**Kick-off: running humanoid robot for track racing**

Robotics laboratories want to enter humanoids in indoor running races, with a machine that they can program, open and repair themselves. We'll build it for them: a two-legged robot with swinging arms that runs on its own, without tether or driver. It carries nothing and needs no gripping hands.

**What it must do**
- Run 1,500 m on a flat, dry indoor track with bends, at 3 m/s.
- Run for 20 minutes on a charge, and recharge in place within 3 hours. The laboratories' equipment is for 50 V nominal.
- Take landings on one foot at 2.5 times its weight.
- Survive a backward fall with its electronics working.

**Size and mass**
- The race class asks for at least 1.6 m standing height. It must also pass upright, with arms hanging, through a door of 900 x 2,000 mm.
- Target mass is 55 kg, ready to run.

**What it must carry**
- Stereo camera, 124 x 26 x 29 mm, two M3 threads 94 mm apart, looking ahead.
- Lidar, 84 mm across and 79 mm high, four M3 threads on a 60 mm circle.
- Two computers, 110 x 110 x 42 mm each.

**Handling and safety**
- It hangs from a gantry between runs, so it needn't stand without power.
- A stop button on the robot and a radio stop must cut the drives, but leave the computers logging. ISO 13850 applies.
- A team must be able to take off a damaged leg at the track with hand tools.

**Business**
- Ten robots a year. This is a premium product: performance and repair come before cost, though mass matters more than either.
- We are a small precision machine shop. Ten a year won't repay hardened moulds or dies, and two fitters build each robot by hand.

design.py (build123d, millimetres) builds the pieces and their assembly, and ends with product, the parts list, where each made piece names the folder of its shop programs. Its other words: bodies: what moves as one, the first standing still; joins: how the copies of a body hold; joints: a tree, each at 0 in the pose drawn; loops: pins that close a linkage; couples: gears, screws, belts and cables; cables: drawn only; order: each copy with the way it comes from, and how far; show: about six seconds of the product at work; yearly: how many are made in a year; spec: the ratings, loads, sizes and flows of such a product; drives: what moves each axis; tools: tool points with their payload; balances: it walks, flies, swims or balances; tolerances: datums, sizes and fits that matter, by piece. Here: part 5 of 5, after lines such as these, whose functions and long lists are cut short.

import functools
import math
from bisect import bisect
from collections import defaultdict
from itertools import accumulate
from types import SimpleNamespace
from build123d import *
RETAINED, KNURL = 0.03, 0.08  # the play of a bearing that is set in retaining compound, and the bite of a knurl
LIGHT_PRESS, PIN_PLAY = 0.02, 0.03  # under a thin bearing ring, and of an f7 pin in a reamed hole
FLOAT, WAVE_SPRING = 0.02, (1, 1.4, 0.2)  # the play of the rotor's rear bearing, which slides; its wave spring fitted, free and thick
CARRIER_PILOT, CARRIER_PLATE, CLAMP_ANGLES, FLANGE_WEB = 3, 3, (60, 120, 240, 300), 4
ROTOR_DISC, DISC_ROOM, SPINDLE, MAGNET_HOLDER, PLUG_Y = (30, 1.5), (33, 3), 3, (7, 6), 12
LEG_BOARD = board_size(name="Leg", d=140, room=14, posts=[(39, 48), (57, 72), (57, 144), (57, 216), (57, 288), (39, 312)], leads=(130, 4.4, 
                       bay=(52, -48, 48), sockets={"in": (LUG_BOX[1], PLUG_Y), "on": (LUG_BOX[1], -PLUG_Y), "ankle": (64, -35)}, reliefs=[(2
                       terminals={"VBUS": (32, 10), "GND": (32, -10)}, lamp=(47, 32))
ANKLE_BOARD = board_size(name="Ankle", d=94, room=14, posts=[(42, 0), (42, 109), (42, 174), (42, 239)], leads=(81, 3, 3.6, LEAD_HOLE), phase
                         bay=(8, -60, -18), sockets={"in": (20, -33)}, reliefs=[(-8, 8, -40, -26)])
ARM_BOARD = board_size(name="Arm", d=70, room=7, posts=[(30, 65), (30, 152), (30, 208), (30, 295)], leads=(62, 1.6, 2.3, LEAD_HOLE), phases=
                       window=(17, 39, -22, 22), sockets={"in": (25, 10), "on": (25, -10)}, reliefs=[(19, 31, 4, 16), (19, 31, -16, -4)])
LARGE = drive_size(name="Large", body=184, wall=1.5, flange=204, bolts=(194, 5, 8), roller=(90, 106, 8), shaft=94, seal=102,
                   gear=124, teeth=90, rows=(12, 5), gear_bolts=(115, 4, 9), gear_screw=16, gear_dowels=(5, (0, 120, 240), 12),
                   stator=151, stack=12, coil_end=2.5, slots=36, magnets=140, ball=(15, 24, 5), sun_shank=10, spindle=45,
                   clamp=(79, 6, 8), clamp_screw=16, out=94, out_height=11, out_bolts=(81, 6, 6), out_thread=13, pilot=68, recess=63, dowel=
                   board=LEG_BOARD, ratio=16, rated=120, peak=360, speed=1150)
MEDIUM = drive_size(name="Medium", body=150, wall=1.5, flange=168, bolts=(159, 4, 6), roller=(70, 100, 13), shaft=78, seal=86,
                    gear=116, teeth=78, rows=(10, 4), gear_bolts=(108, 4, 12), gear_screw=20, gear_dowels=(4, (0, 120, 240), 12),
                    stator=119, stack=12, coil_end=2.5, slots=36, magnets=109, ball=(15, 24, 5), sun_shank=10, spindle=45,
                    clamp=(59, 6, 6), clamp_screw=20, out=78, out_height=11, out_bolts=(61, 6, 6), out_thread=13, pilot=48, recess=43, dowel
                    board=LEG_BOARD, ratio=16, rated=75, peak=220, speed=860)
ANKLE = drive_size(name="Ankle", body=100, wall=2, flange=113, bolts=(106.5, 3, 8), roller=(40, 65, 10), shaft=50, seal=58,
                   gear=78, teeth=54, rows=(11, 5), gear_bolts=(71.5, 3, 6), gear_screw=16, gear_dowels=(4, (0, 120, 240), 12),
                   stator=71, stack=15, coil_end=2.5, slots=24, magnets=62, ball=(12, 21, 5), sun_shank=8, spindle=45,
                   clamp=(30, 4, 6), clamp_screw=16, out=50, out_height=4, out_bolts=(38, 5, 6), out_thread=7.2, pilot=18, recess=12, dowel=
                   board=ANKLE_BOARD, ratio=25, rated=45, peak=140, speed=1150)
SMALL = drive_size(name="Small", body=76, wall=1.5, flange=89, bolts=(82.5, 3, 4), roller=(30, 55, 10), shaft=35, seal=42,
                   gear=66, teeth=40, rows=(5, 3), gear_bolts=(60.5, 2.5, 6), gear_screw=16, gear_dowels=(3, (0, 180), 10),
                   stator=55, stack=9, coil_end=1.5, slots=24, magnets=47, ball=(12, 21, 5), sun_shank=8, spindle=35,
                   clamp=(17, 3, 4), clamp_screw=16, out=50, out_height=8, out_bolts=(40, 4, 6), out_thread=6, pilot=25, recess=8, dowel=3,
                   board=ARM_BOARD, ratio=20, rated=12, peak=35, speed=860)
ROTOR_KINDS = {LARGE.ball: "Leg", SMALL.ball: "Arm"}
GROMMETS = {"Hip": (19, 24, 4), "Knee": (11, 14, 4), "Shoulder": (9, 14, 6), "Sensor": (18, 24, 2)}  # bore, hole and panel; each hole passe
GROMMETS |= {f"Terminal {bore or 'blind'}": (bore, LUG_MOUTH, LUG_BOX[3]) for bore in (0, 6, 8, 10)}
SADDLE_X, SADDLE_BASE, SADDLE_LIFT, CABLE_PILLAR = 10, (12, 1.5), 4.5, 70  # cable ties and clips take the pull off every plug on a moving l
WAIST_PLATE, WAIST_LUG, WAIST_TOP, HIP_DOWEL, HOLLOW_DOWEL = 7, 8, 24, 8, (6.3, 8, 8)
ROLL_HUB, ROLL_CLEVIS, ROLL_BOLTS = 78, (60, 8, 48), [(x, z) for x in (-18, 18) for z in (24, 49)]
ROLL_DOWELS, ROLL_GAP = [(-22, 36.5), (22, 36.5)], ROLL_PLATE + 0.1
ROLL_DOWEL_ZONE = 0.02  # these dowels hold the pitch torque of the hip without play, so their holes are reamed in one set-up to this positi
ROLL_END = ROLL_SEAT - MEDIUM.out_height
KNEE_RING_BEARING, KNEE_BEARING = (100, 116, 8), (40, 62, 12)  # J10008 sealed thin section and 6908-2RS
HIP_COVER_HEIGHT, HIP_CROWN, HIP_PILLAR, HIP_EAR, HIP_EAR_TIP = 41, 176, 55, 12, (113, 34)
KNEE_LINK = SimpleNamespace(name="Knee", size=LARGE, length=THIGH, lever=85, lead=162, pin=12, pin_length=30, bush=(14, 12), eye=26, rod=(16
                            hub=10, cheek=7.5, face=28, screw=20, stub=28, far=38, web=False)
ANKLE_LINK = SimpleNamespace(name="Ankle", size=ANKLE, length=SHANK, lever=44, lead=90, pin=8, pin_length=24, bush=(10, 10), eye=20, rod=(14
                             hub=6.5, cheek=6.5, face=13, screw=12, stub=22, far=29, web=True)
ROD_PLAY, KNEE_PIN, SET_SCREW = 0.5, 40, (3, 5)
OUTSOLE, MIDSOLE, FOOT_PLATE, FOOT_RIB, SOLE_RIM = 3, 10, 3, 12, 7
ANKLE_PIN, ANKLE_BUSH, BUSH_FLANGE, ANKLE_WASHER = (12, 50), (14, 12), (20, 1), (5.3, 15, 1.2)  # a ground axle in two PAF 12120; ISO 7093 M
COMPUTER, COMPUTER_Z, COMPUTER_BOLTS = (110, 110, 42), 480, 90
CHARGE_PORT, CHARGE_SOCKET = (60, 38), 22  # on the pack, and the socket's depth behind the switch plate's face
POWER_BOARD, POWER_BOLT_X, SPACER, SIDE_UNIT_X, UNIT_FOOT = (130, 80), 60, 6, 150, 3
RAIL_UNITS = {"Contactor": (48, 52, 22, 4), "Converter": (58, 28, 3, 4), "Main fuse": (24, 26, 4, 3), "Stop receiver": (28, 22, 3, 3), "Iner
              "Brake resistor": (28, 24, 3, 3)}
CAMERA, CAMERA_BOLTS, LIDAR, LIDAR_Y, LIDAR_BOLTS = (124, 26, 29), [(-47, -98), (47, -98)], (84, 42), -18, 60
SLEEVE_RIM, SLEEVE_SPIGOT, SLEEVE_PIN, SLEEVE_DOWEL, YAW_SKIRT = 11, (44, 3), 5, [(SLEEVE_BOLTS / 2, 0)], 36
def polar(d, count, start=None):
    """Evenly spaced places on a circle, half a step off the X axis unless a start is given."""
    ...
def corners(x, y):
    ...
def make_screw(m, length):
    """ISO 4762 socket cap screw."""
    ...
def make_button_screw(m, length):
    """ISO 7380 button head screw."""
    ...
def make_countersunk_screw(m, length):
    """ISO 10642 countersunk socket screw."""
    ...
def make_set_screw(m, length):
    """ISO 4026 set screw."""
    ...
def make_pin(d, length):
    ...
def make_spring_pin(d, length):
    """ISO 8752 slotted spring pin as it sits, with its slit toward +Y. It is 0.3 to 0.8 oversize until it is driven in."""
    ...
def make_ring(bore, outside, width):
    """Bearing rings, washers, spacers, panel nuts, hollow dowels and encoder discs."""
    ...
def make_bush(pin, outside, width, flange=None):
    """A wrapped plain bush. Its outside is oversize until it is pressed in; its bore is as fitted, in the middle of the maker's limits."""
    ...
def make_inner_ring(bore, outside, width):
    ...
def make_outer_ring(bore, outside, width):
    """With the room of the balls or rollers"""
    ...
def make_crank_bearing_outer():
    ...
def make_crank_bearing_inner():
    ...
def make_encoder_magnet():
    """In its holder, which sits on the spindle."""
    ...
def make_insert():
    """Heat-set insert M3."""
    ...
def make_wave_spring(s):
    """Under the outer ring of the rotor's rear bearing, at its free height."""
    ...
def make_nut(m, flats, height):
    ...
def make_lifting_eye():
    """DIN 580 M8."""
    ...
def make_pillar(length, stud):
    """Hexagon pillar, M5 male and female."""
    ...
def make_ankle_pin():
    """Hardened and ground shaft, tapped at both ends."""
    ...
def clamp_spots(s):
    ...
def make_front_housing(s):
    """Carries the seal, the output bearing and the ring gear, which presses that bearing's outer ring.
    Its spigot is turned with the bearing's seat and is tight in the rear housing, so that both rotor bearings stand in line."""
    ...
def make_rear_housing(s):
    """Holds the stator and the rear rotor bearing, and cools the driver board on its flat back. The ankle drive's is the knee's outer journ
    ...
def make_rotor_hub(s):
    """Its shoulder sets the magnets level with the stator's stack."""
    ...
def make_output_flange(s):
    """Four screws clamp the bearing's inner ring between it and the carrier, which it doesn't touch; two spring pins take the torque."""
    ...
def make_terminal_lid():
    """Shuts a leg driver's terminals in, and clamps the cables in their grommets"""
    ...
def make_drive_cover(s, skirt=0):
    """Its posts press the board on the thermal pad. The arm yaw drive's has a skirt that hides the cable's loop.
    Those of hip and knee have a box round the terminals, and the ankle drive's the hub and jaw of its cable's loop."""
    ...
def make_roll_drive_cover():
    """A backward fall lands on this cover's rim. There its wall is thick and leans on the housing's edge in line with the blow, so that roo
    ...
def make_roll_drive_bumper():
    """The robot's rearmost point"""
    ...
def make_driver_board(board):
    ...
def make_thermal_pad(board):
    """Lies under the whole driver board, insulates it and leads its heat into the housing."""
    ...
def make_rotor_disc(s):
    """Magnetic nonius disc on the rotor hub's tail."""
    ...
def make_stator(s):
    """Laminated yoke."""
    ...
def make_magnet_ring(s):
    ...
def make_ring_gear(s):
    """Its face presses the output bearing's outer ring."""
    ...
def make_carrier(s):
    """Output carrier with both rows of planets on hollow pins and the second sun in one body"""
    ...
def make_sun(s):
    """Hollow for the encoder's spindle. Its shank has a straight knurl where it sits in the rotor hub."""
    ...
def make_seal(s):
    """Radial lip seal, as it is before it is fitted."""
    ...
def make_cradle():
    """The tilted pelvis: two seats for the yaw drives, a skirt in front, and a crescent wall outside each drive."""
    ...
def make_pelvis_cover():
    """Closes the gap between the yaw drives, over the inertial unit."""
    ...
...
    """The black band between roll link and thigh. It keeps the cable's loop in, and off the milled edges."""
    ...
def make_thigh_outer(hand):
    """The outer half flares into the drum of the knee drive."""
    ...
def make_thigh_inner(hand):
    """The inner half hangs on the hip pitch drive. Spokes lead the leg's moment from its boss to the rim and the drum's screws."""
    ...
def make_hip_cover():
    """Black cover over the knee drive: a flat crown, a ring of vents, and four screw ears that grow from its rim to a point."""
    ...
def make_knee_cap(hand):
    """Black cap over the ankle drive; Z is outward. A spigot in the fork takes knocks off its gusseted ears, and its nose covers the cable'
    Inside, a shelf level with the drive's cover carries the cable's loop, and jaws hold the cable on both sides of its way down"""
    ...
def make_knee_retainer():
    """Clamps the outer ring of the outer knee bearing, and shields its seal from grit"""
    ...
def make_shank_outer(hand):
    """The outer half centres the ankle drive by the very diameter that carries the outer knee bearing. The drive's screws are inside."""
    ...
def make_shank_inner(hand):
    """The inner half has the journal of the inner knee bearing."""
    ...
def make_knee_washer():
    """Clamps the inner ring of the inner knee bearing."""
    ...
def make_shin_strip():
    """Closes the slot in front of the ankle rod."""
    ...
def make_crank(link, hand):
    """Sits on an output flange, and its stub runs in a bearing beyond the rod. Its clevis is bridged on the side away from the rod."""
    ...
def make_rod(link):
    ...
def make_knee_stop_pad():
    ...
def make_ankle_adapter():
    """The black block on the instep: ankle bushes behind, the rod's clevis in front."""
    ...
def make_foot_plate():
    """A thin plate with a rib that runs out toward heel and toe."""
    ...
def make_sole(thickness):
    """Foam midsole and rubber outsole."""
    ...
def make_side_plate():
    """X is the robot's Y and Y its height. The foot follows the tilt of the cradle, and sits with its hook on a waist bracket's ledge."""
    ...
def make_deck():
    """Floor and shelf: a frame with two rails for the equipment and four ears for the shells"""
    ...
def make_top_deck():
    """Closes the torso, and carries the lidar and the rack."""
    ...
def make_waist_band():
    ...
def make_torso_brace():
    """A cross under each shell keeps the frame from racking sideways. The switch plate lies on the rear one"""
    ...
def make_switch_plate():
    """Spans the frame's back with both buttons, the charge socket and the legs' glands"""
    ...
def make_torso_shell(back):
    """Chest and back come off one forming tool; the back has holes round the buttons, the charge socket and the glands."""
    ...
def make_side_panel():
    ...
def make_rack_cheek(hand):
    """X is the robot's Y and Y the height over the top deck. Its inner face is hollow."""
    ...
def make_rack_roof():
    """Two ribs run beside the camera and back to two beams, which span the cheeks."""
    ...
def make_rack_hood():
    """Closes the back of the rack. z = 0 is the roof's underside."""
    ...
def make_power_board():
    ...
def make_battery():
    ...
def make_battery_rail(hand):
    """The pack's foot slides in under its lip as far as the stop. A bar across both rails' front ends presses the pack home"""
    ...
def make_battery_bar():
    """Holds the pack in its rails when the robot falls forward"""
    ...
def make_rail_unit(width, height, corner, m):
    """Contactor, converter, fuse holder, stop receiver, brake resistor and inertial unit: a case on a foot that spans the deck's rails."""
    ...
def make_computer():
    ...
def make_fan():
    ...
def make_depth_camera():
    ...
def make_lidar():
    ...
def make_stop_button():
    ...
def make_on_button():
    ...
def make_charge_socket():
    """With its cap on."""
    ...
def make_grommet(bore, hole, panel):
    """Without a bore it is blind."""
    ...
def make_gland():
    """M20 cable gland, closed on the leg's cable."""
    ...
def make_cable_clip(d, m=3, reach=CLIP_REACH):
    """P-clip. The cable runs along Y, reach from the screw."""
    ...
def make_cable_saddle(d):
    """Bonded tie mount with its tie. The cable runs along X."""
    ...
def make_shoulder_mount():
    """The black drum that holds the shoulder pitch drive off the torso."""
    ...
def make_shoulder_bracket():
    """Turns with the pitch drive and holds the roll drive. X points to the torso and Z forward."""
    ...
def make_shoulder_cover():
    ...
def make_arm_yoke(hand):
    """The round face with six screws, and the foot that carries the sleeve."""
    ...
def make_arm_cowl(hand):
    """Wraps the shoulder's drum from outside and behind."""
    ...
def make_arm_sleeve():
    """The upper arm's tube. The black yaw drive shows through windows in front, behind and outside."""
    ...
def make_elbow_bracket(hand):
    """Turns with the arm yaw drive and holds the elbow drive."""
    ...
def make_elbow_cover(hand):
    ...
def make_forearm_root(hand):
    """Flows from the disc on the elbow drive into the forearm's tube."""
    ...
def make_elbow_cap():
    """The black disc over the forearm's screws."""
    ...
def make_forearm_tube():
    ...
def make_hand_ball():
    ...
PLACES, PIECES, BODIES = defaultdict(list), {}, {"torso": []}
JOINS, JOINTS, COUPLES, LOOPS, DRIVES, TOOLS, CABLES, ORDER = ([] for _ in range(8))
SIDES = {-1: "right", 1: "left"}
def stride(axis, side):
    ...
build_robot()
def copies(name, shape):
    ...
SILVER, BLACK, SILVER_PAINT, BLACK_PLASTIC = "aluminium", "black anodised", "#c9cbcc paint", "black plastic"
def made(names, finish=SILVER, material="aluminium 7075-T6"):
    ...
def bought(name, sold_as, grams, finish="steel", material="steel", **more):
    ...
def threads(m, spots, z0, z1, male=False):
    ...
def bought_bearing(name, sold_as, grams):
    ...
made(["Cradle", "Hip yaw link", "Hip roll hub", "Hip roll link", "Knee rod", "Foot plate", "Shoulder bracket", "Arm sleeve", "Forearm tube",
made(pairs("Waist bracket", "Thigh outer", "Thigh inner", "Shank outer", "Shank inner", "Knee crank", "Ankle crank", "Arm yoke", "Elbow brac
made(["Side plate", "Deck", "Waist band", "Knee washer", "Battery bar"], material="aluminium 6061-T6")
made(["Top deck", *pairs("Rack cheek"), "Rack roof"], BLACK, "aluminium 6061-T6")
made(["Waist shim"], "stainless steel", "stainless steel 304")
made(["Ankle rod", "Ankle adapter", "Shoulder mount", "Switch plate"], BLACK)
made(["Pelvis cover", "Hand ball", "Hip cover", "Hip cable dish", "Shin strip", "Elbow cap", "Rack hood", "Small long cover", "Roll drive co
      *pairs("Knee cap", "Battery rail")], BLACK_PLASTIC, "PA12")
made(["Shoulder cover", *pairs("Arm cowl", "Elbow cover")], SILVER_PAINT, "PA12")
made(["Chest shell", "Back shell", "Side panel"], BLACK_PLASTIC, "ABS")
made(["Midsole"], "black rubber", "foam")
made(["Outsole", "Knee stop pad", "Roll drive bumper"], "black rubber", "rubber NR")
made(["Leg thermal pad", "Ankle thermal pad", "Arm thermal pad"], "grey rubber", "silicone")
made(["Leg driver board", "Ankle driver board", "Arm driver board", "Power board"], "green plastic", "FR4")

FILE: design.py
# The motor's peak torque in N m, the output bearing, and the grams of stator, magnets, ring gear, carrier, sun and bearing
for size, torque, roller, grams in ((LARGE, 24, "CRBS 908 V UU", (700, 208, 242, 495, 32, 141)), (MEDIUM, 15, "RB 7013 UU", (526, 146, 235, 341, 21, 350)),
                                    (ANKLE, 6, "RB 4010 UU", (351, 95, 111, 184, 9, 160)), (SMALL, 1.9, "RB 3010 UU", (116, 38, 59, 75, 6, 120))):
    n, gear_set = size.name, f"planetary reducer set, two stages, hollow sun, {size.ratio}:1, {size.gear} mm, {size.peak} N m peak"
    motor = f"frameless inner-rotor brushless motor {size.cavity:g} x {size.stack}, 50 V, {torque} N m peak, with thermistor"
    made([f"{n} front housing", f"{n} rear housing", f"{n} output flange"], BLACK)
    made([f"{n} rotor hub"])
    made([f"{n} drive cover"], BLACK_PLASTIC, "PA12")
    bought(f"{n} stator", motor, grams[0], "copper")
    bought(f"{n} rotor magnets", motor, grams[1])
    bought(f"{n} ring gear", gear_set, grams[2], threads=threads(size.gear_bolts[1], polar(size.gear_bolts[0], size.gear_bolts[2]), size.z_gear, size.z_ears))
    bought(f"{n} planet carrier", gear_set, grams[3], threads=threads(size.clamp[1], clamp_spots(size), size.z_gear + CARRIER_PILOT, size.z_gear - CARRIER_PLATE))
    bought(f"{n} sun gear", gear_set, grams[4])
    bought_bearing(f"{n} output bearing", f"crossed roller bearing {roller}", grams[5])
    bought(f"{n} lip seal", f"rotary shaft seal {size.shaft} x {size.seal} x 4, NBR, cut to size by its supplier", round(size.seal / 20), "black rubber", "rubber NBR")
for size in (LARGE, SMALL):
    bought(f"{ROTOR_KINDS[size.ball]} rotor disc", f"magnetic nonius encoder disc for the iC-MU, 32 pole pairs, {size.sun_shank + 2} x {ROTOR_DISC[0]}", 5, "blackened steel")
    bought(f"{ROTOR_KINDS[size.ball]} wave spring", f"wave washer for a ball bearing of {size.ball[1]} mm, 25 N at {WAVE_SPRING[0]} mm", round(size.ball[1] / 160, 2), material="spring steel", flexible=True)
    bought(f"Encoder spindle {size.spindle}", f"ground stainless gauge pin {SPINDLE - RETAINED:g} x {size.spindle}", round(size.spindle / 18, 1), material="stainless steel 304")
bought_bearing("Leg rotor bearing", "BEARING 6802", 7)
bought_bearing("Arm rotor bearing", "BEARING 6801", 6)
bought_bearing("Outer knee bearing", "sealed thin-section ball bearing J10008CP0, two lip seals, 100 x 116 x 8", 130)
bought_bearing("Inner knee bearing", "ball bearing 6908-2RS, 40 x 62 x 12", 112)
bought_bearing("Crank bearing", "maintenance-free spherical plain bearing GE 17 UK, 17 x 30 x 14", 38)
bought("Encoder magnet", "diametral encoder magnet 6 x 2.5 in a holder for a 3 mm shaft", 0.9)
bought("Knee rod bush", "steel-backed PTFE plain bearing PAP 1212 P10, 12 x 14 x 12", 3.6)
bought("Ankle rod bush", "steel-backed PTFE plain bearing PAP 0810 P10, 8 x 10 x 10", 2.1)
bought("Ankle bush", "steel-backed PTFE flanged plain bearing PAF 12120 P10, 12 x 14 x 12", 4.5)
for across, long, grams in ((12, 30, 26), (12, 40, 35), (8, 24, 9.4)):
    bought(f"Pin {across}x{long}", f"hardened and ground shaft {across} f7 x {long}, 60 HRC", grams)
bought("Ankle pin", "hardened and ground shaft 12 f7 x 50, 60 HRC, tapped M5 at both ends", 41,
       threads=[thread for end in (-1, 1) for thread in threads(5, [(0, 0)], end * ANKLE_PIN[1] / 2, end * (ANKLE_PIN[1] / 2 - 12))])
bought("Ankle washer", "large washer ISO 7093 M5, 5.3 x 15 x 1.2", 1.5, "blackened steel")
bought("Hollow dowel", "hollow dowel 6.3 x 8 m6 x 8", 1.2)
bought("Cable pillar", f"aluminium hexagon pillar M5 x {CABLE_PILLAR}, male and female", 8, BLACK, "aluminium",
       threads=threads(5, [(0, 0)], 0, -6, True) + threads(5, [(0, 0)], CABLE_PILLAR, CABLE_PILLAR - 12))
bought("Hip cover pillar", f"hexagon pillar M5 x {HIP_PILLAR}, male and female", 24, "blackened steel",
       threads=threads(5, [(0, 0)], 0, -12, True) + threads(5, [(0, 0)], HIP_PILLAR, HIP_PILLAR - 12))
bought("Lifting eye", "eye bolt DIN 580 M8", 50, "blackened steel", threads=threads(8, [(0, 0)], 0, -13, True))
PIECES.update({"Nut M3": {"bought": "ISO4032 M3"}, "Nut M8": {"bought": "ISO4032 M8"}, "Insert M3": {"bought": "INSERT M3x6"}})
bought("Board spacer", "nylon spacer 3.2 x 7 x 6", 0.3, "white plastic", "PA6")
for where, sizes in GROMMETS.items():
    bought(f"{where} grommet", ("split rubber grommet, bore {}, hole {}, panel {}" if sizes[0] else "blind rubber grommet, hole {1}, panel {2}").format(*sizes), 1, "black rubber", "rubber")
for across in (3, 6, 8):
    bought(f"Cable clip {across}", f"nylon P-clip cable clamp for {across} mm", 0.4, BLACK_PLASTIC, "PA6")
for across in (8, 10):
    bought(f"Pillar clip {across}", f"nylon P-clip cable clamp for {across} mm and an M5 screw", 0.7, BLACK_PLASTIC, "PA6")
for across in (4, 5):
    bought(f"Cable saddle {across}", f"bonded cable tie mount, with its tie as the clamp of a {across} mm cable", 0.3, BLACK_PLASTIC, "PA6")
bought("Cable gland", "cable gland M20 x 1.5 for 6 to 12 mm", 10, BLACK_PLASTIC, "PA6", threads=threads(20, [(0, 0)], 0, -10, True))
bought("Gland nut", "lock nut M20 x 1.5", 2, BLACK_PLASTIC, "PA6", threads=threads(20, [(0, 0)], 0, 6))
bought("Battery", "lithium-ion battery pack 14S3P, 50 V 15 Ah, 135 A, 180 A peak, with BMS protection, thermistor and a fused 10 A charge port", 3500, "blue plastic", "ABS")
bought("Charge socket", "keyed panel socket 22 mm with cap, two shrouded female poles, 60 V 20 A", 22, BLACK_PLASTIC, "PA6", threads=threads(22, [(0, 0)], 0, -CHARGE_SOCKET, True))
bought("Computer", "embedded computer 12 V 40 W with Ethernet and four CAN FD ports", 420, BLACK, "aluminium", threads=threads(3, corners(COMPUTER_BOLTS / 2, COMPUTER_BOLTS / 2), 0, 8))
bought("Contactor", "DC contactor 72 V 150 A, coil 12 V, with precharge", 190, BLACK_PLASTIC, "PA6")
bought("Converter", "DC-DC converter 36-75 V to 12 V 150 W, common minus, current-limited", 130, SILVER, "aluminium")
bought("Main fuse", "fuse holder with a bolted fuse 70 V 125 A and a blade fuse 70 V 5 A", 50, BLACK_PLASTIC, "PA6")
bought("Brake resistor", "aluminium-housed brake resistor 1 ohm 75 W, 2 kJ a pulse, with a thermostat that opens at 100 C", 85, SILVER, "aluminium")
bought("Stop receiver", "radio emergency stop receiver 12 V", 40, "yellow plastic", "ABS")
bought("Inertial unit", "inertial measurement unit 5 V", 35, "red paint", "aluminium")
bought("Fan", "fan 60 x 15, 12 V 2 W", 32, BLACK_PLASTIC, "PBT-GF30")
bought("Depth camera", "stereo depth camera, USB 5 V 3 W", 115, "dark grey paint", "aluminium", threads=threads(3, [(x, 0) for x, _ in CAMERA_BOLTS], 0, -7))

bought("Lidar", "dome lidar 12 V 7 W", 265, "#1c2026 paint", "aluminium", threads=threads(3, polar(LIDAR_BOLTS, 4), 0, 8))
bought("Stop button", "emergency stop button 22 mm, normally closed, 12 V 3 A", 40, "red plastic", "PA6", threads=threads(22, [(0, 0)], 0, -40, True))
bought("On button", "latching push button switch 22 mm, 72 V 5 A", 25, BLACK_PLASTIC, "PA6", threads=threads(22, [(0, 0)], 0, -30, True))
bought("Button nut", "panel nut M22 x 1.5", 2, BLACK_PLASTIC, "PA6", threads=threads(22, [(0, 0)], 0, 5))


def stance(right, left):
    names = ("hip pitch", "knee", "ankle", "shoulder pitch", "elbow")
    return {f"{SIDES[side]} {name}": angle - stride(name, side) for side, angles in zip(SIDES, (right, left)) for name, angle in zip(names, angles)}


def sway(amount):
    """The other axes swing with the stride."""
    swings = {"hip yaw": 5, "hip roll": 3, "shoulder roll": 6, "arm yaw": 12}
    return {f"{lr} {name}": side * amount * angle for side, lr in SIDES.items() for name, angle in swings.items()}


GAIT = [(45, 32, 18, -44, 69), (48, 54, 14, -34, 72), (27, 63, 35, -12, 82), (-8, 54, 32, 12, 98),
        (-30, 32, -9, 22, 107), (-10, 95, -20, 14, 104), (35, 118, -8, -10, 92), (66, 80, 8, -34, 76)]
RUN = [{"move": stance(GAIT[k % 8], GAIT[(k + 4) % 8]) | sway(round(math.sin(k * math.tau / 8), 1)), "seconds": 0.18, "steady": True} for k in range(1, 33)]

if __name__ == "__main__":
    assembly = Compound(children=[
        *copies("Cradle", make_cradle()),  # Cradle
        *copies("Hip yaw link", make_hip_yaw_link()),  # Hip yaw link
        *copies("Hip roll hub", make_hip_roll_hub()),  # Hip roll hub
        *copies("Hip roll link", make_hip_roll_link()),  # Hip roll link
        *copies("Knee rod", make_rod(KNEE_LINK)),  # Knee rod
        *copies("Foot plate", make_foot_plate()),  # Foot plate
        *copies("Shoulder bracket", make_shoulder_bracket()),  # Shoulder bracket
        *copies("Arm sleeve", make_arm_sleeve()),  # Arm sleeve
        *copies("Forearm tube", make_forearm_tube()),  # Forearm tube
        *copies("Waist bracket right", make_waist_bracket(-1)),  # Waist bracket right
        *copies("Waist bracket left", make_waist_bracket(1)),  # Waist bracket left
        *copies("Thigh outer right", make_thigh_outer(1)),  # Thigh outer right
        *copies("Thigh outer left", make_thigh_outer(-1)),  # Thigh outer left
        *copies("Thigh inner right", make_thigh_inner(1)),  # Thigh inner right
        *copies("Thigh inner left", make_thigh_inner(-1)),  # Thigh inner left
        *copies("Shank outer right", make_shank_outer(1)),  # Shank outer right
        *copies("Shank outer left", make_shank_outer(-1)),  # Shank outer left
        *copies("Shank inner right", make_shank_inner(1)),  # Shank inner right
        *copies("Shank inner left", make_shank_inner(-1)),  # Shank inner left
        *copies("Knee crank right", make_crank(KNEE_LINK, -1)),  # Knee crank right
        *copies("Knee crank left", make_crank(KNEE_LINK, 1)),  # Knee crank left
        *copies("Ankle crank right", make_crank(ANKLE_LINK, -1)),  # Ankle crank right
        *copies("Ankle crank left", make_crank(ANKLE_LINK, 1)),  # Ankle crank left
        *copies("Arm yoke right", make_arm_yoke(-1)),  # Arm yoke right
        *copies("Arm yoke left", make_arm_yoke(1)),  # Arm yoke left
        *copies("Elbow bracket right", make_elbow_bracket(1)),  # Elbow bracket right
        *copies("Elbow bracket left", make_elbow_bracket(-1)),  # Elbow bracket left
        *copies("Forearm root right", make_forearm_root(1)),  # Forearm root right
        *copies("Forearm root left", make_forearm_root(-1)),  # Forearm root left
        *copies("Side plate", make_side_plate()),  # Side plate
        *copies("Deck", make_deck()),  # Deck
        *copies("Waist band", make_waist_band()),  # Waist band
        *copies("Knee washer", make_knee_washer()),  # Knee washer
        *copies("Battery bar", make_battery_bar()),  # Battery bar
        *copies("Top deck", make_top_deck()),  # Top deck
        *copies("Rack cheek right", make_rack_cheek(1)),  # Rack cheek right
        *copies("Rack cheek left", make_rack_cheek(-1)),  # Rack cheek left
        *copies("Waist shim", make_waist_shim()),  # Waist shim
        *copies("Knee bearing retainer", make_knee_retainer()),  # Knee bearing retainer
        *copies("Battery rail right", make_battery_rail(-1)),  # Battery rail right
        *copies("Battery rail left", make_battery_rail(1)),  # Battery rail left
        *copies("Roll drive cover", make_roll_drive_cover()),  # Roll drive cover
        *copies("Roll drive bumper", make_roll_drive_bumper()),  # Roll drive bumper
        *copies("Terminal lid", make_terminal_lid()),  # Terminal lid
        *copies("Rack roof", make_rack_roof()),  # Rack roof
        *copies("Ankle rod", make_rod(ANKLE_LINK)),  # Ankle rod
        *copies("Ankle adapter", make_ankle_adapter()),  # Ankle adapter
        *copies("Shoulder mount", make_shoulder_mount()),  # Shoulder mount
        *copies("Switch plate", make_switch_plate()),  # Switch plate
        *copies("Torso brace", make_torso_brace()),  # Torso brace
        *copies("Pelvis cover", make_pelvis_cover()),  # Pelvis cover
        *copies("Hand ball", make_hand_ball()),  # Hand ball
        *copies("Hip cover", make_hip_cover()),  # Hip cover
        *copies("Hip cable dish", make_hip_cable_dish()),  # Hip cable dish
        *copies("Shin strip", make_shin_strip()),  # Shin strip
        *copies("Elbow cap", make_elbow_cap()),  # Elbow cap
        *copies("Rack hood", make_rack_hood()),  # Rack hood
        *copies("Small long cover", make_drive_cover(SMALL, YAW_SKIRT)),  # Small long cover
        *copies("Knee cap right", make_knee_cap(1)),  # Knee cap right
        *copies("Knee cap left", make_knee_cap(-1)),  # Knee cap left
        *copies("Shoulder cover", make_shoulder_cover()),  # Shoulder cover
        *copies("Arm cowl right", make_arm_cowl(-1)),  # Arm cowl right
        *copies("Arm cowl left", make_arm_cowl(1)),  # Arm cowl left
        *copies("Elbow cover right", make_elbow_cover(1)),  # Elbow cover right
        *copies("Elbow cover left", make_elbow_cover(-1)),  # Elbow cover left
        *copies("Chest shell", make_torso_shell(back=False)),  # Chest shell
        *copies("Back shell", make_torso_shell(back=True)),  # Back shell
        *copies("Side panel", make_side_panel()),  # Side panel
        *copies("Midsole", make_sole(MIDSOLE)),  # Midsole
        *copies("Outsole", make_sole(OUTSOLE)),  # Outsole
        *copies("Knee stop pad", make_knee_stop_pad()),  # Knee stop pad
        *copies("Leg thermal pad", make_thermal_pad(LEG_BOARD)),  # Leg thermal pad
        *copies("Ankle thermal pad", make_thermal_pad(ANKLE_BOARD)),  # Ankle thermal pad
        *copies("Arm thermal pad", make_thermal_pad(ARM_BOARD)),  # Arm thermal pad
        *copies("Leg driver board", make_driver_board(LEG_BOARD)),  # Leg driver board
        *copies("Ankle driver board", make_driver_board(ANKLE_BOARD)),  # Ankle driver board
        *copies("Arm driver board", make_driver_board(ARM_BOARD)),  # Arm driver board
        *copies("Power board", make_power_board()),  # Power board
        *copies("Large front housing", make_front_housing(LARGE)),  # Large front housing
        *copies("Large rear housing", make_rear_housing(LARGE)),  # Large rear housing
        *copies("Large output flange", make_output_flange(LARGE)),  # Large output flange
        *copies("Large rotor hub", make_rotor_hub(LARGE)),  # Large rotor hub
        *copies("Large drive cover", make_drive_cover(LARGE)),  # Large drive cover
        *copies("Medium front housing", make_front_housing(MEDIUM)),  # Medium front housing
        *copies("Medium rear housing", make_rear_housing(MEDIUM)),  # Medium rear housing
        *copies("Medium output flange", make_output_flange(MEDIUM)),  # Medium output flange
        *copies("Medium rotor hub", make_rotor_hub(MEDIUM)),  # Medium rotor hub
        *copies("Medium drive cover", make_drive_cover(MEDIUM)),  # Medium drive cover
        *copies("Ankle front housing", make_front_housing(ANKLE)),  # Ankle front housing
        *copies("Ankle rear housing", make_rear_housing(ANKLE)),  # Ankle rear housing
        *copies("Ankle output flange", make_output_flange(ANKLE)),  # Ankle output flange
        *copies("Ankle rotor hub", make_rotor_hub(ANKLE)),  # Ankle rotor hub
        *copies("Ankle drive cover", make_drive_cover(ANKLE)),  # Ankle drive cover
        *copies("Small front housing", make_front_housing(SMALL)),  # Small front housing
        *copies("Small rear housing", make_rear_housing(SMALL)),  # Small rear housing
        *copies("Small output flange", make_output_flange(SMALL)),  # Small output flange
        *copies("Small rotor hub", make_rotor_hub(SMALL)),  # Small rotor hub
        *copies("Small drive cover", make_drive_cover(SMALL)),  # Small drive cover
        *copies("Large stator", make_stator(LARGE)),  # Large stator
        *copies("Large rotor magnets", make_magnet_ring(LARGE)),  # Large rotor magnets
        *copies("Large ring gear", make_ring_gear(LARGE)),  # Large ring gear
        *copies("Large planet carrier", make_carrier(LARGE)),  # Large planet carrier
        *copies("Large sun gear", make_sun(LARGE)),  # Large sun gear
        *copies("Large output bearing outer ring", make_outer_ring(*LARGE.roller)),  # Large output bearing outer ring
        *copies("Large output bearing inner ring", make_inner_ring(*LARGE.roller)),  # Large output bearing inner ring
        *copies("Large lip seal", make_seal(LARGE)),  # Large lip seal
        *copies("Medium stator", make_stator(MEDIUM)),  # Medium stator
        *copies("Medium rotor magnets", make_magnet_ring(MEDIUM)),  # Medium rotor magnets
        *copies("Medium ring gear", make_ring_gear(MEDIUM)),  # Medium ring gear
        *copies("Medium planet carrier", make_carrier(MEDIUM)),  # Medium planet carrier
        *copies("Medium sun gear", make_sun(MEDIUM)),  # Medium sun gear
        *copies("Medium output bearing outer ring", make_outer_ring(*MEDIUM.roller)),  # Medium output bearing outer ring
        *copies("Medium output bearing inner ring", make_inner_ring(*MEDIUM.roller)),  # Medium output bearing inner ring
        *copies("Medium lip seal", make_seal(MEDIUM)),  # Medium lip seal
        *copies("Ankle stator", make_stator(ANKLE)),  # Ankle stator
        *copies("Ankle rotor magnets", make_magnet_ring(ANKLE)),  # Ankle rotor magnets
        *copies("Ankle ring gear", make_ring_gear(ANKLE)),  # Ankle ring gear
        *copies("Ankle planet carrier", make_carrier(ANKLE)),  # Ankle planet carrier
        *copies("Ankle sun gear", make_sun(ANKLE)),  # Ankle sun gear
        *copies("Ankle output bearing outer ring", make_outer_ring(*ANKLE.roller)),  # Ankle output bearing outer ring
        *copies("Ankle output bearing inner ring", make_inner_ring(*ANKLE.roller)),  # Ankle output bearing inner ring
        *copies("Ankle lip seal", make_seal(ANKLE)),  # Ankle lip seal
        *copies("Small stator", make_stator(SMALL)),  # Small stator
        *copies("Small rotor magnets", make_magnet_ring(SMALL)),  # Small rotor magnets
        *copies("Small ring gear", make_ring_gear(SMALL)),  # Small ring gear
        *copies("Small planet carrier", make_carrier(SMALL)),  # Small planet carrier
        *copies("Small sun gear", make_sun(SMALL)),  # Small sun gear
        *copies("Small output bearing outer ring", make_outer_ring(*SMALL.roller)),  # Small output bearing outer ring
        *copies("Small output bearing inner ring", make_inner_ring(*SMALL.roller)),  # Small output bearing inner ring
        *copies("Small lip seal", make_seal(SMALL)),  # Small lip seal
        *copies("Leg rotor bearing outer ring", make_outer_ring(*LARGE.ball)),  # Leg rotor bearing outer ring
        *copies("Leg rotor bearing inner ring", make_inner_ring(*LARGE.ball)),  # Leg rotor bearing inner ring
        *copies("Arm rotor bearing outer ring", make_outer_ring(*SMALL.ball)),  # Arm rotor bearing outer ring
        *copies("Arm rotor bearing inner ring", make_inner_ring(*SMALL.ball)),  # Arm rotor bearing inner ring
        *copies("Outer knee bearing outer ring", make_outer_ring(*KNEE_RING_BEARING)),  # Outer knee bearing outer ring
        *copies("Outer knee bearing inner ring", make_inner_ring(*KNEE_RING_BEARING)),  # Outer knee bearing inner ring
        *copies("Inner knee bearing outer ring", make_outer_ring(*KNEE_BEARING)),  # Inner knee bearing outer ring
        *copies("Inner knee bearing inner ring", make_inner_ring(*KNEE_BEARING)),  # Inner knee bearing inner ring
        *copies("Crank bearing outer ring", make_crank_bearing_outer()),  # Crank bearing outer ring
        *copies("Crank bearing inner ring", make_crank_bearing_inner()),  # Crank bearing inner ring
        *copies("Leg rotor disc", make_rotor_disc(LARGE)),  # Leg rotor disc
        *copies("Arm rotor disc", make_rotor_disc(SMALL)),  # Arm rotor disc
        *copies("Encoder spindle 45", make_pin(SPINDLE - RETAINED, LARGE.spindle)),  # Encoder spindle 45
        *copies("Encoder spindle 35", make_pin(SPINDLE - RETAINED, SMALL.spindle)),  # Encoder spindle 35
        *copies("Encoder magnet", make_encoder_magnet()),  # Encoder magnet
        *copies("Knee rod bush", make_bush(KNEE_LINK.pin, *KNEE_LINK.bush)),  # Knee rod bush
        *copies("Ankle rod bush", make_bush(ANKLE_LINK.pin, *ANKLE_LINK.bush)),  # Ankle rod bush
        *copies("Ankle bush", make_bush(ANKLE_PIN[0], *ANKLE_BUSH, BUSH_FLANGE)),  # Ankle bush
        *copies("Pin 12x30", make_pin(KNEE_LINK.pin - PIN_PLAY, KNEE_LINK.pin_length)),  # Pin 12x30
        *copies("Pin 12x40", make_pin(KNEE_LINK.pin - PIN_PLAY, KNEE_PIN)),  # Pin 12x40
        *copies("Pin 8x24", make_pin(ANKLE_LINK.pin - PIN_PLAY, ANKLE_LINK.pin_length)),  # Pin 8x24
        *copies("Ankle pin", make_ankle_pin()),  # Ankle pin
        *copies("Ankle washer", make_ring(*ANKLE_WASHER)),  # Ankle washer
        *copies("Hollow dowel", make_ring(*HOLLOW_DOWEL)),  # Hollow dowel
        *copies("Cable pillar", make_pillar(CABLE_PILLAR, 6)),  # Cable pillar
        *copies("Hip cover pillar", make_pillar(HIP_PILLAR, 12)),  # Hip cover pillar
        *copies("Lifting eye", make_lifting_eye()),  # Lifting eye
        *copies("Board spacer", make_ring(3.2, 7, SPACER)),  # Board spacer
        *copies("Hip grommet", make_grommet(*GROMMETS["Hip"])),  # Hip grommet
        *copies("Knee grommet", make_grommet(*GROMMETS["Knee"])),  # Knee grommet
        *copies("Shoulder grommet", make_grommet(*GROMMETS["Shoulder"])),  # Shoulder grommet
        *copies("Sensor grommet", make_grommet(*GROMMETS["Sensor"])),  # Sensor grommet
        *copies("Terminal blind grommet", make_grommet(*GROMMETS["Terminal blind"])),  # Terminal blind grommet
        *copies("Terminal 6 grommet", make_grommet(*GROMMETS["Terminal 6"])),  # Terminal 6 grommet
        *copies("Terminal 8 grommet", make_grommet(*GROMMETS["Terminal 8"])),  # Terminal 8 grommet
        *copies("Terminal 10 grommet", make_grommet(*GROMMETS["Terminal 10"])),  # Terminal 10 grommet
        *copies("Leg wave spring", make_wave_spring(LARGE)),  # Leg wave spring
        *copies("Arm wave spring", make_wave_spring(SMALL)),  # Arm wave spring
        *copies("Charge socket", make_charge_socket()),  # Charge socket
        *copies("Cable clip 3", make_cable_clip(3)),  # Cable clip 3
        *copies("Cable clip 6", make_cable_clip(6)),  # Cable clip 6
        *copies("Cable clip 8", make_cable_clip(8)),  # Cable clip 8
        *copies("Pillar clip 8", make_cable_clip(8, 5, PLUG_Y)),  # Pillar clip 8
        *copies("Pillar clip 10", make_cable_clip(10, 5, PLUG_Y)),  # Pillar clip 10
        *copies("Cable saddle 4", make_cable_saddle(4)),  # Cable saddle 4
        *copies("Cable saddle 5", make_cable_saddle(5)),  # Cable saddle 5
        *copies("Cable gland", make_gland()),  # Cable gland
        *copies("Gland nut", make_nut(20, 26, 6)),  # Gland nut
        *copies("Battery", make_battery()),  # Battery
        *copies("Computer", make_computer()),  # Computer
        *copies("Contactor", make_rail_unit(*RAIL_UNITS["Contactor"])),  # Contactor
        *copies("Converter", make_rail_unit(*RAIL_UNITS["Converter"])),  # Converter
        *copies("Main fuse", make_rail_unit(*RAIL_UNITS["Main fuse"])),  # Main fuse
        *copies("Stop receiver", make_rail_unit(*RAIL_UNITS["Stop receiver"])),  # Stop receiver
        *copies("Inertial unit", make_rail_unit(*RAIL_UNITS["Inertial unit"])),  # Inertial unit
        *copies("Brake resistor", make_rail_unit(*RAIL_UNITS["Brake resistor"])),  # Brake resistor
        *copies("Fan", make_fan()),  # Fan
        *copies("Depth camera", make_depth_camera()),  # Depth camera
        *copies("Lidar", make_lidar()),  # Lidar
        *copies("Stop button", make_stop_button()),  # Stop button
        *copies("On button", make_on_button()),  # On button
        *copies("Button nut", make_ring(22, 29, 5)),  # Button nut
        *copies("Insert M3", make_insert()),  # Insert M3
        *copies("Nut M3", make_nut(3, 5.5, 2.4)),  # Nut M3
        *copies("Nut M8", make_nut(8, 13, 6.8)),  # Nut M8
        *copies("Button screw M3x8", make_button_screw(3, 8)),  # Button screw M3x8
        *copies("Button screw M3x14", make_button_screw(3, 14)),  # Button screw M3x14
        *copies("Button screw M4x8", make_button_screw(4, 8)),  # Button screw M4x8
        *copies("Button screw M5x10", make_button_screw(5, 10)),  # Button screw M5x10
        *copies("Countersunk screw M2x4", make_countersunk_screw(2, 4)),  # Countersunk screw M2x4
        *copies("Countersunk screw M3x8", make_countersunk_screw(3, 8)),  # Countersunk screw M3x8
        *copies("Dowel 3x10", make_pin(3, 10)),  # Dowel 3x10
        *copies("Dowel 4x10", make_pin(4, 10)),  # Dowel 4x10
        *copies("Dowel 4x12", make_pin(4, 12)),  # Dowel 4x12
        *copies("Dowel 5x8", make_pin(5, 8)),  # Dowel 5x8
        *copies("Dowel 5x12", make_pin(5, 12)),  # Dowel 5x12
        *copies("Dowel 6x14", make_pin(6, 14)),  # Dowel 6x14
        *copies("Dowel 8x30", make_pin(8, 30)),  # Dowel 8x30
        *copies("Spring pin 3x10", make_spring_pin(3, 10)),  # Spring pin 3x10
        *copies("Spring pin 4x10", make_spring_pin(4, 10)),  # Spring pin 4x10
        *copies("Spring pin 4x12", make_spring_pin(4, 12)),  # Spring pin 4x12
        *copies("Spring pin 5x12", make_spring_pin(5, 12)),  # Spring pin 5x12
        *copies("Spring pin 6x12", make_spring_pin(6, 12)),  # Spring pin 6x12
        *copies("Spring pin 8x14", make_spring_pin(8, 14)),  # Spring pin 8x14
        *copies("Screw M2.5x10", make_screw(2.5, 10)),  # Screw M2.5x10
        *copies("Screw M2.5x16", make_screw(2.5, 16)),  # Screw M2.5x16
        *copies("Screw M3x8", make_screw(3, 8)),  # Screw M3x8
        *copies("Screw M3x10", make_screw(3, 10)),  # Screw M3x10
        *copies("Screw M3x12", make_screw(3, 12)),  # Screw M3x12
        *copies("Screw M3x16", make_screw(3, 16)),  # Screw M3x16
        *copies("Screw M3x20", make_screw(3, 20)),  # Screw M3x20
        *copies("Screw M4x8", make_screw(4, 8)),  # Screw M4x8
        *copies("Screw M4x10", make_screw(4, 10)),  # Screw M4x10
        *copies("Screw M4x12", make_screw(4, 12)),  # Screw M4x12
        *copies("Screw M4x16", make_screw(4, 16)),  # Screw M4x16
        *copies("Screw M4x20", make_screw(4, 20)),  # Screw M4x20
        *copies("Screw M5x12", make_screw(5, 12)),  # Screw M5x12
        *copies("Screw M5x14", make_screw(5, 14)),  # Screw M5x14
        *copies("Screw M5x16", make_screw(5, 16)),  # Screw M5x16
        *copies("Screw M5x20", make_screw(5, 20)),  # Screw M5x20
        *copies("Screw M5x55", make_screw(5, 55)),  # Screw M5x55
        *copies("Screw M6x16", make_screw(6, 16)),  # Screw M6x16
        *copies("Screw M6x20", make_screw(6, 20)),  # Screw M6x20
        *copies("Screw M6x30", make_screw(6, 30)),  # Screw M6x30
        *copies("Set screw M3x5", make_set_screw(3, 5)),  # Set screw M3x5
    ])

product = {
    "name": "Running humanoid robot",
    "yearly": 10,  # a racing machine, built by hand in small lots
    "pieces": PIECES,
    "bodies": BODIES,
    "joins": JOINS,
    "joints": JOINTS,
    "loops": LOOPS,
    "couples": COUPLES,
    "drives": DRIVES,
    "tools": TOOLS,
    "balances": True,

    "tolerances": {
        "Hip roll hub": {"features": [{"at": [x, cheek * (ROLL_GAP + ROLL_CLEVIS[1]) / 2, z], "size": "H7", "position": ROLL_DOWEL_ZONE} for x, z in ROLL_DOWELS for cheek in (-1, 1)]},
        "Hip roll link": {"features": [{"at": [ROLL_END - z, y, 0], "size": "H7", "position": ROLL_DOWEL_ZONE} for y, z in ROLL_DOWELS]},
    },
    # 50 V drive rail: pack (charged to 57.4 V, 180 A peak), 125 A fuse, contactor, power board. About 25 A while running.
    #   Each leg (60 A fuse, which passes 150 A for a push-off): a 10 mm cable (6 mm2) from screw terminals down the back to the hip roll driver, then
    #   8 mm (5 mm2) on to the hip pitch and knee drivers. All end in ring lugs on M5 terminals of 85 A, under a lid, and in a keyed plug for CAN and run;
    #   the lugs of two cables lie on each other. From a 20 A fuse on the knee driver 5 mm (1.5 mm2) on XT30 plugs to the ankle driver.
    #   A 6 mm cable (2.5 mm2, 30 A) to each hip yaw driver. Each arm (1 mm2, 15 A): a chain through its four drivers. All cores are ETFE wire.
    #   Peak torque and top speed don't come together: the controller keeps a leg under 150 A and the pack under 180.
    #   In each drive three sleeved leads and the thermistor's pair go to its driver board. Two chips under that board read the rotor's disc
    #   and, by the spindle, the output. Phase current, rated and for 0.1 s: large 60 and 180 A, medium and ankle 24 and 72 A, small 5 and 13 A.
    #   There are no brakes. Each limb has a CAN bus of its own, ended by 120 ohms on the power board and in its last plug, and a run line beside it.
    #   Above 60 V the power board's chopper switches the brake resistor on (60 A), so the drives can brake when the pack is full or cut off.
    #   Its 15 A fuse passes a stop from a run (500 J in a second), and opens within 0.5 s if the chopper fails short.
    #   Charging: 57.4 V and 8 A through the socket in the back to the pack's own fused port, which is dead without a charger. It takes two hours.
    # 12 V rail, 12 A: converter, fed from the pack through a 5 A fuse and the on button. It supplies both computers, both fans and the stop loop.
    #   The left computer runs the joints and reads the inertial unit; the right one reads and feeds camera and lidar. Ethernet joins them.
    # Stop loop: 12 V, the brake resistor's thermostat, radio receiver, stop button and the contactor's coil in series. It cuts the drives' supply and leaves the computers on.
    #   The run line falls with the coil, and each driver then only damps its joint.
    "cables": CABLES,
    "order": ORDER,
    "show": RUN,
    "spec": {"grams": 55000, "volts": 50},
}
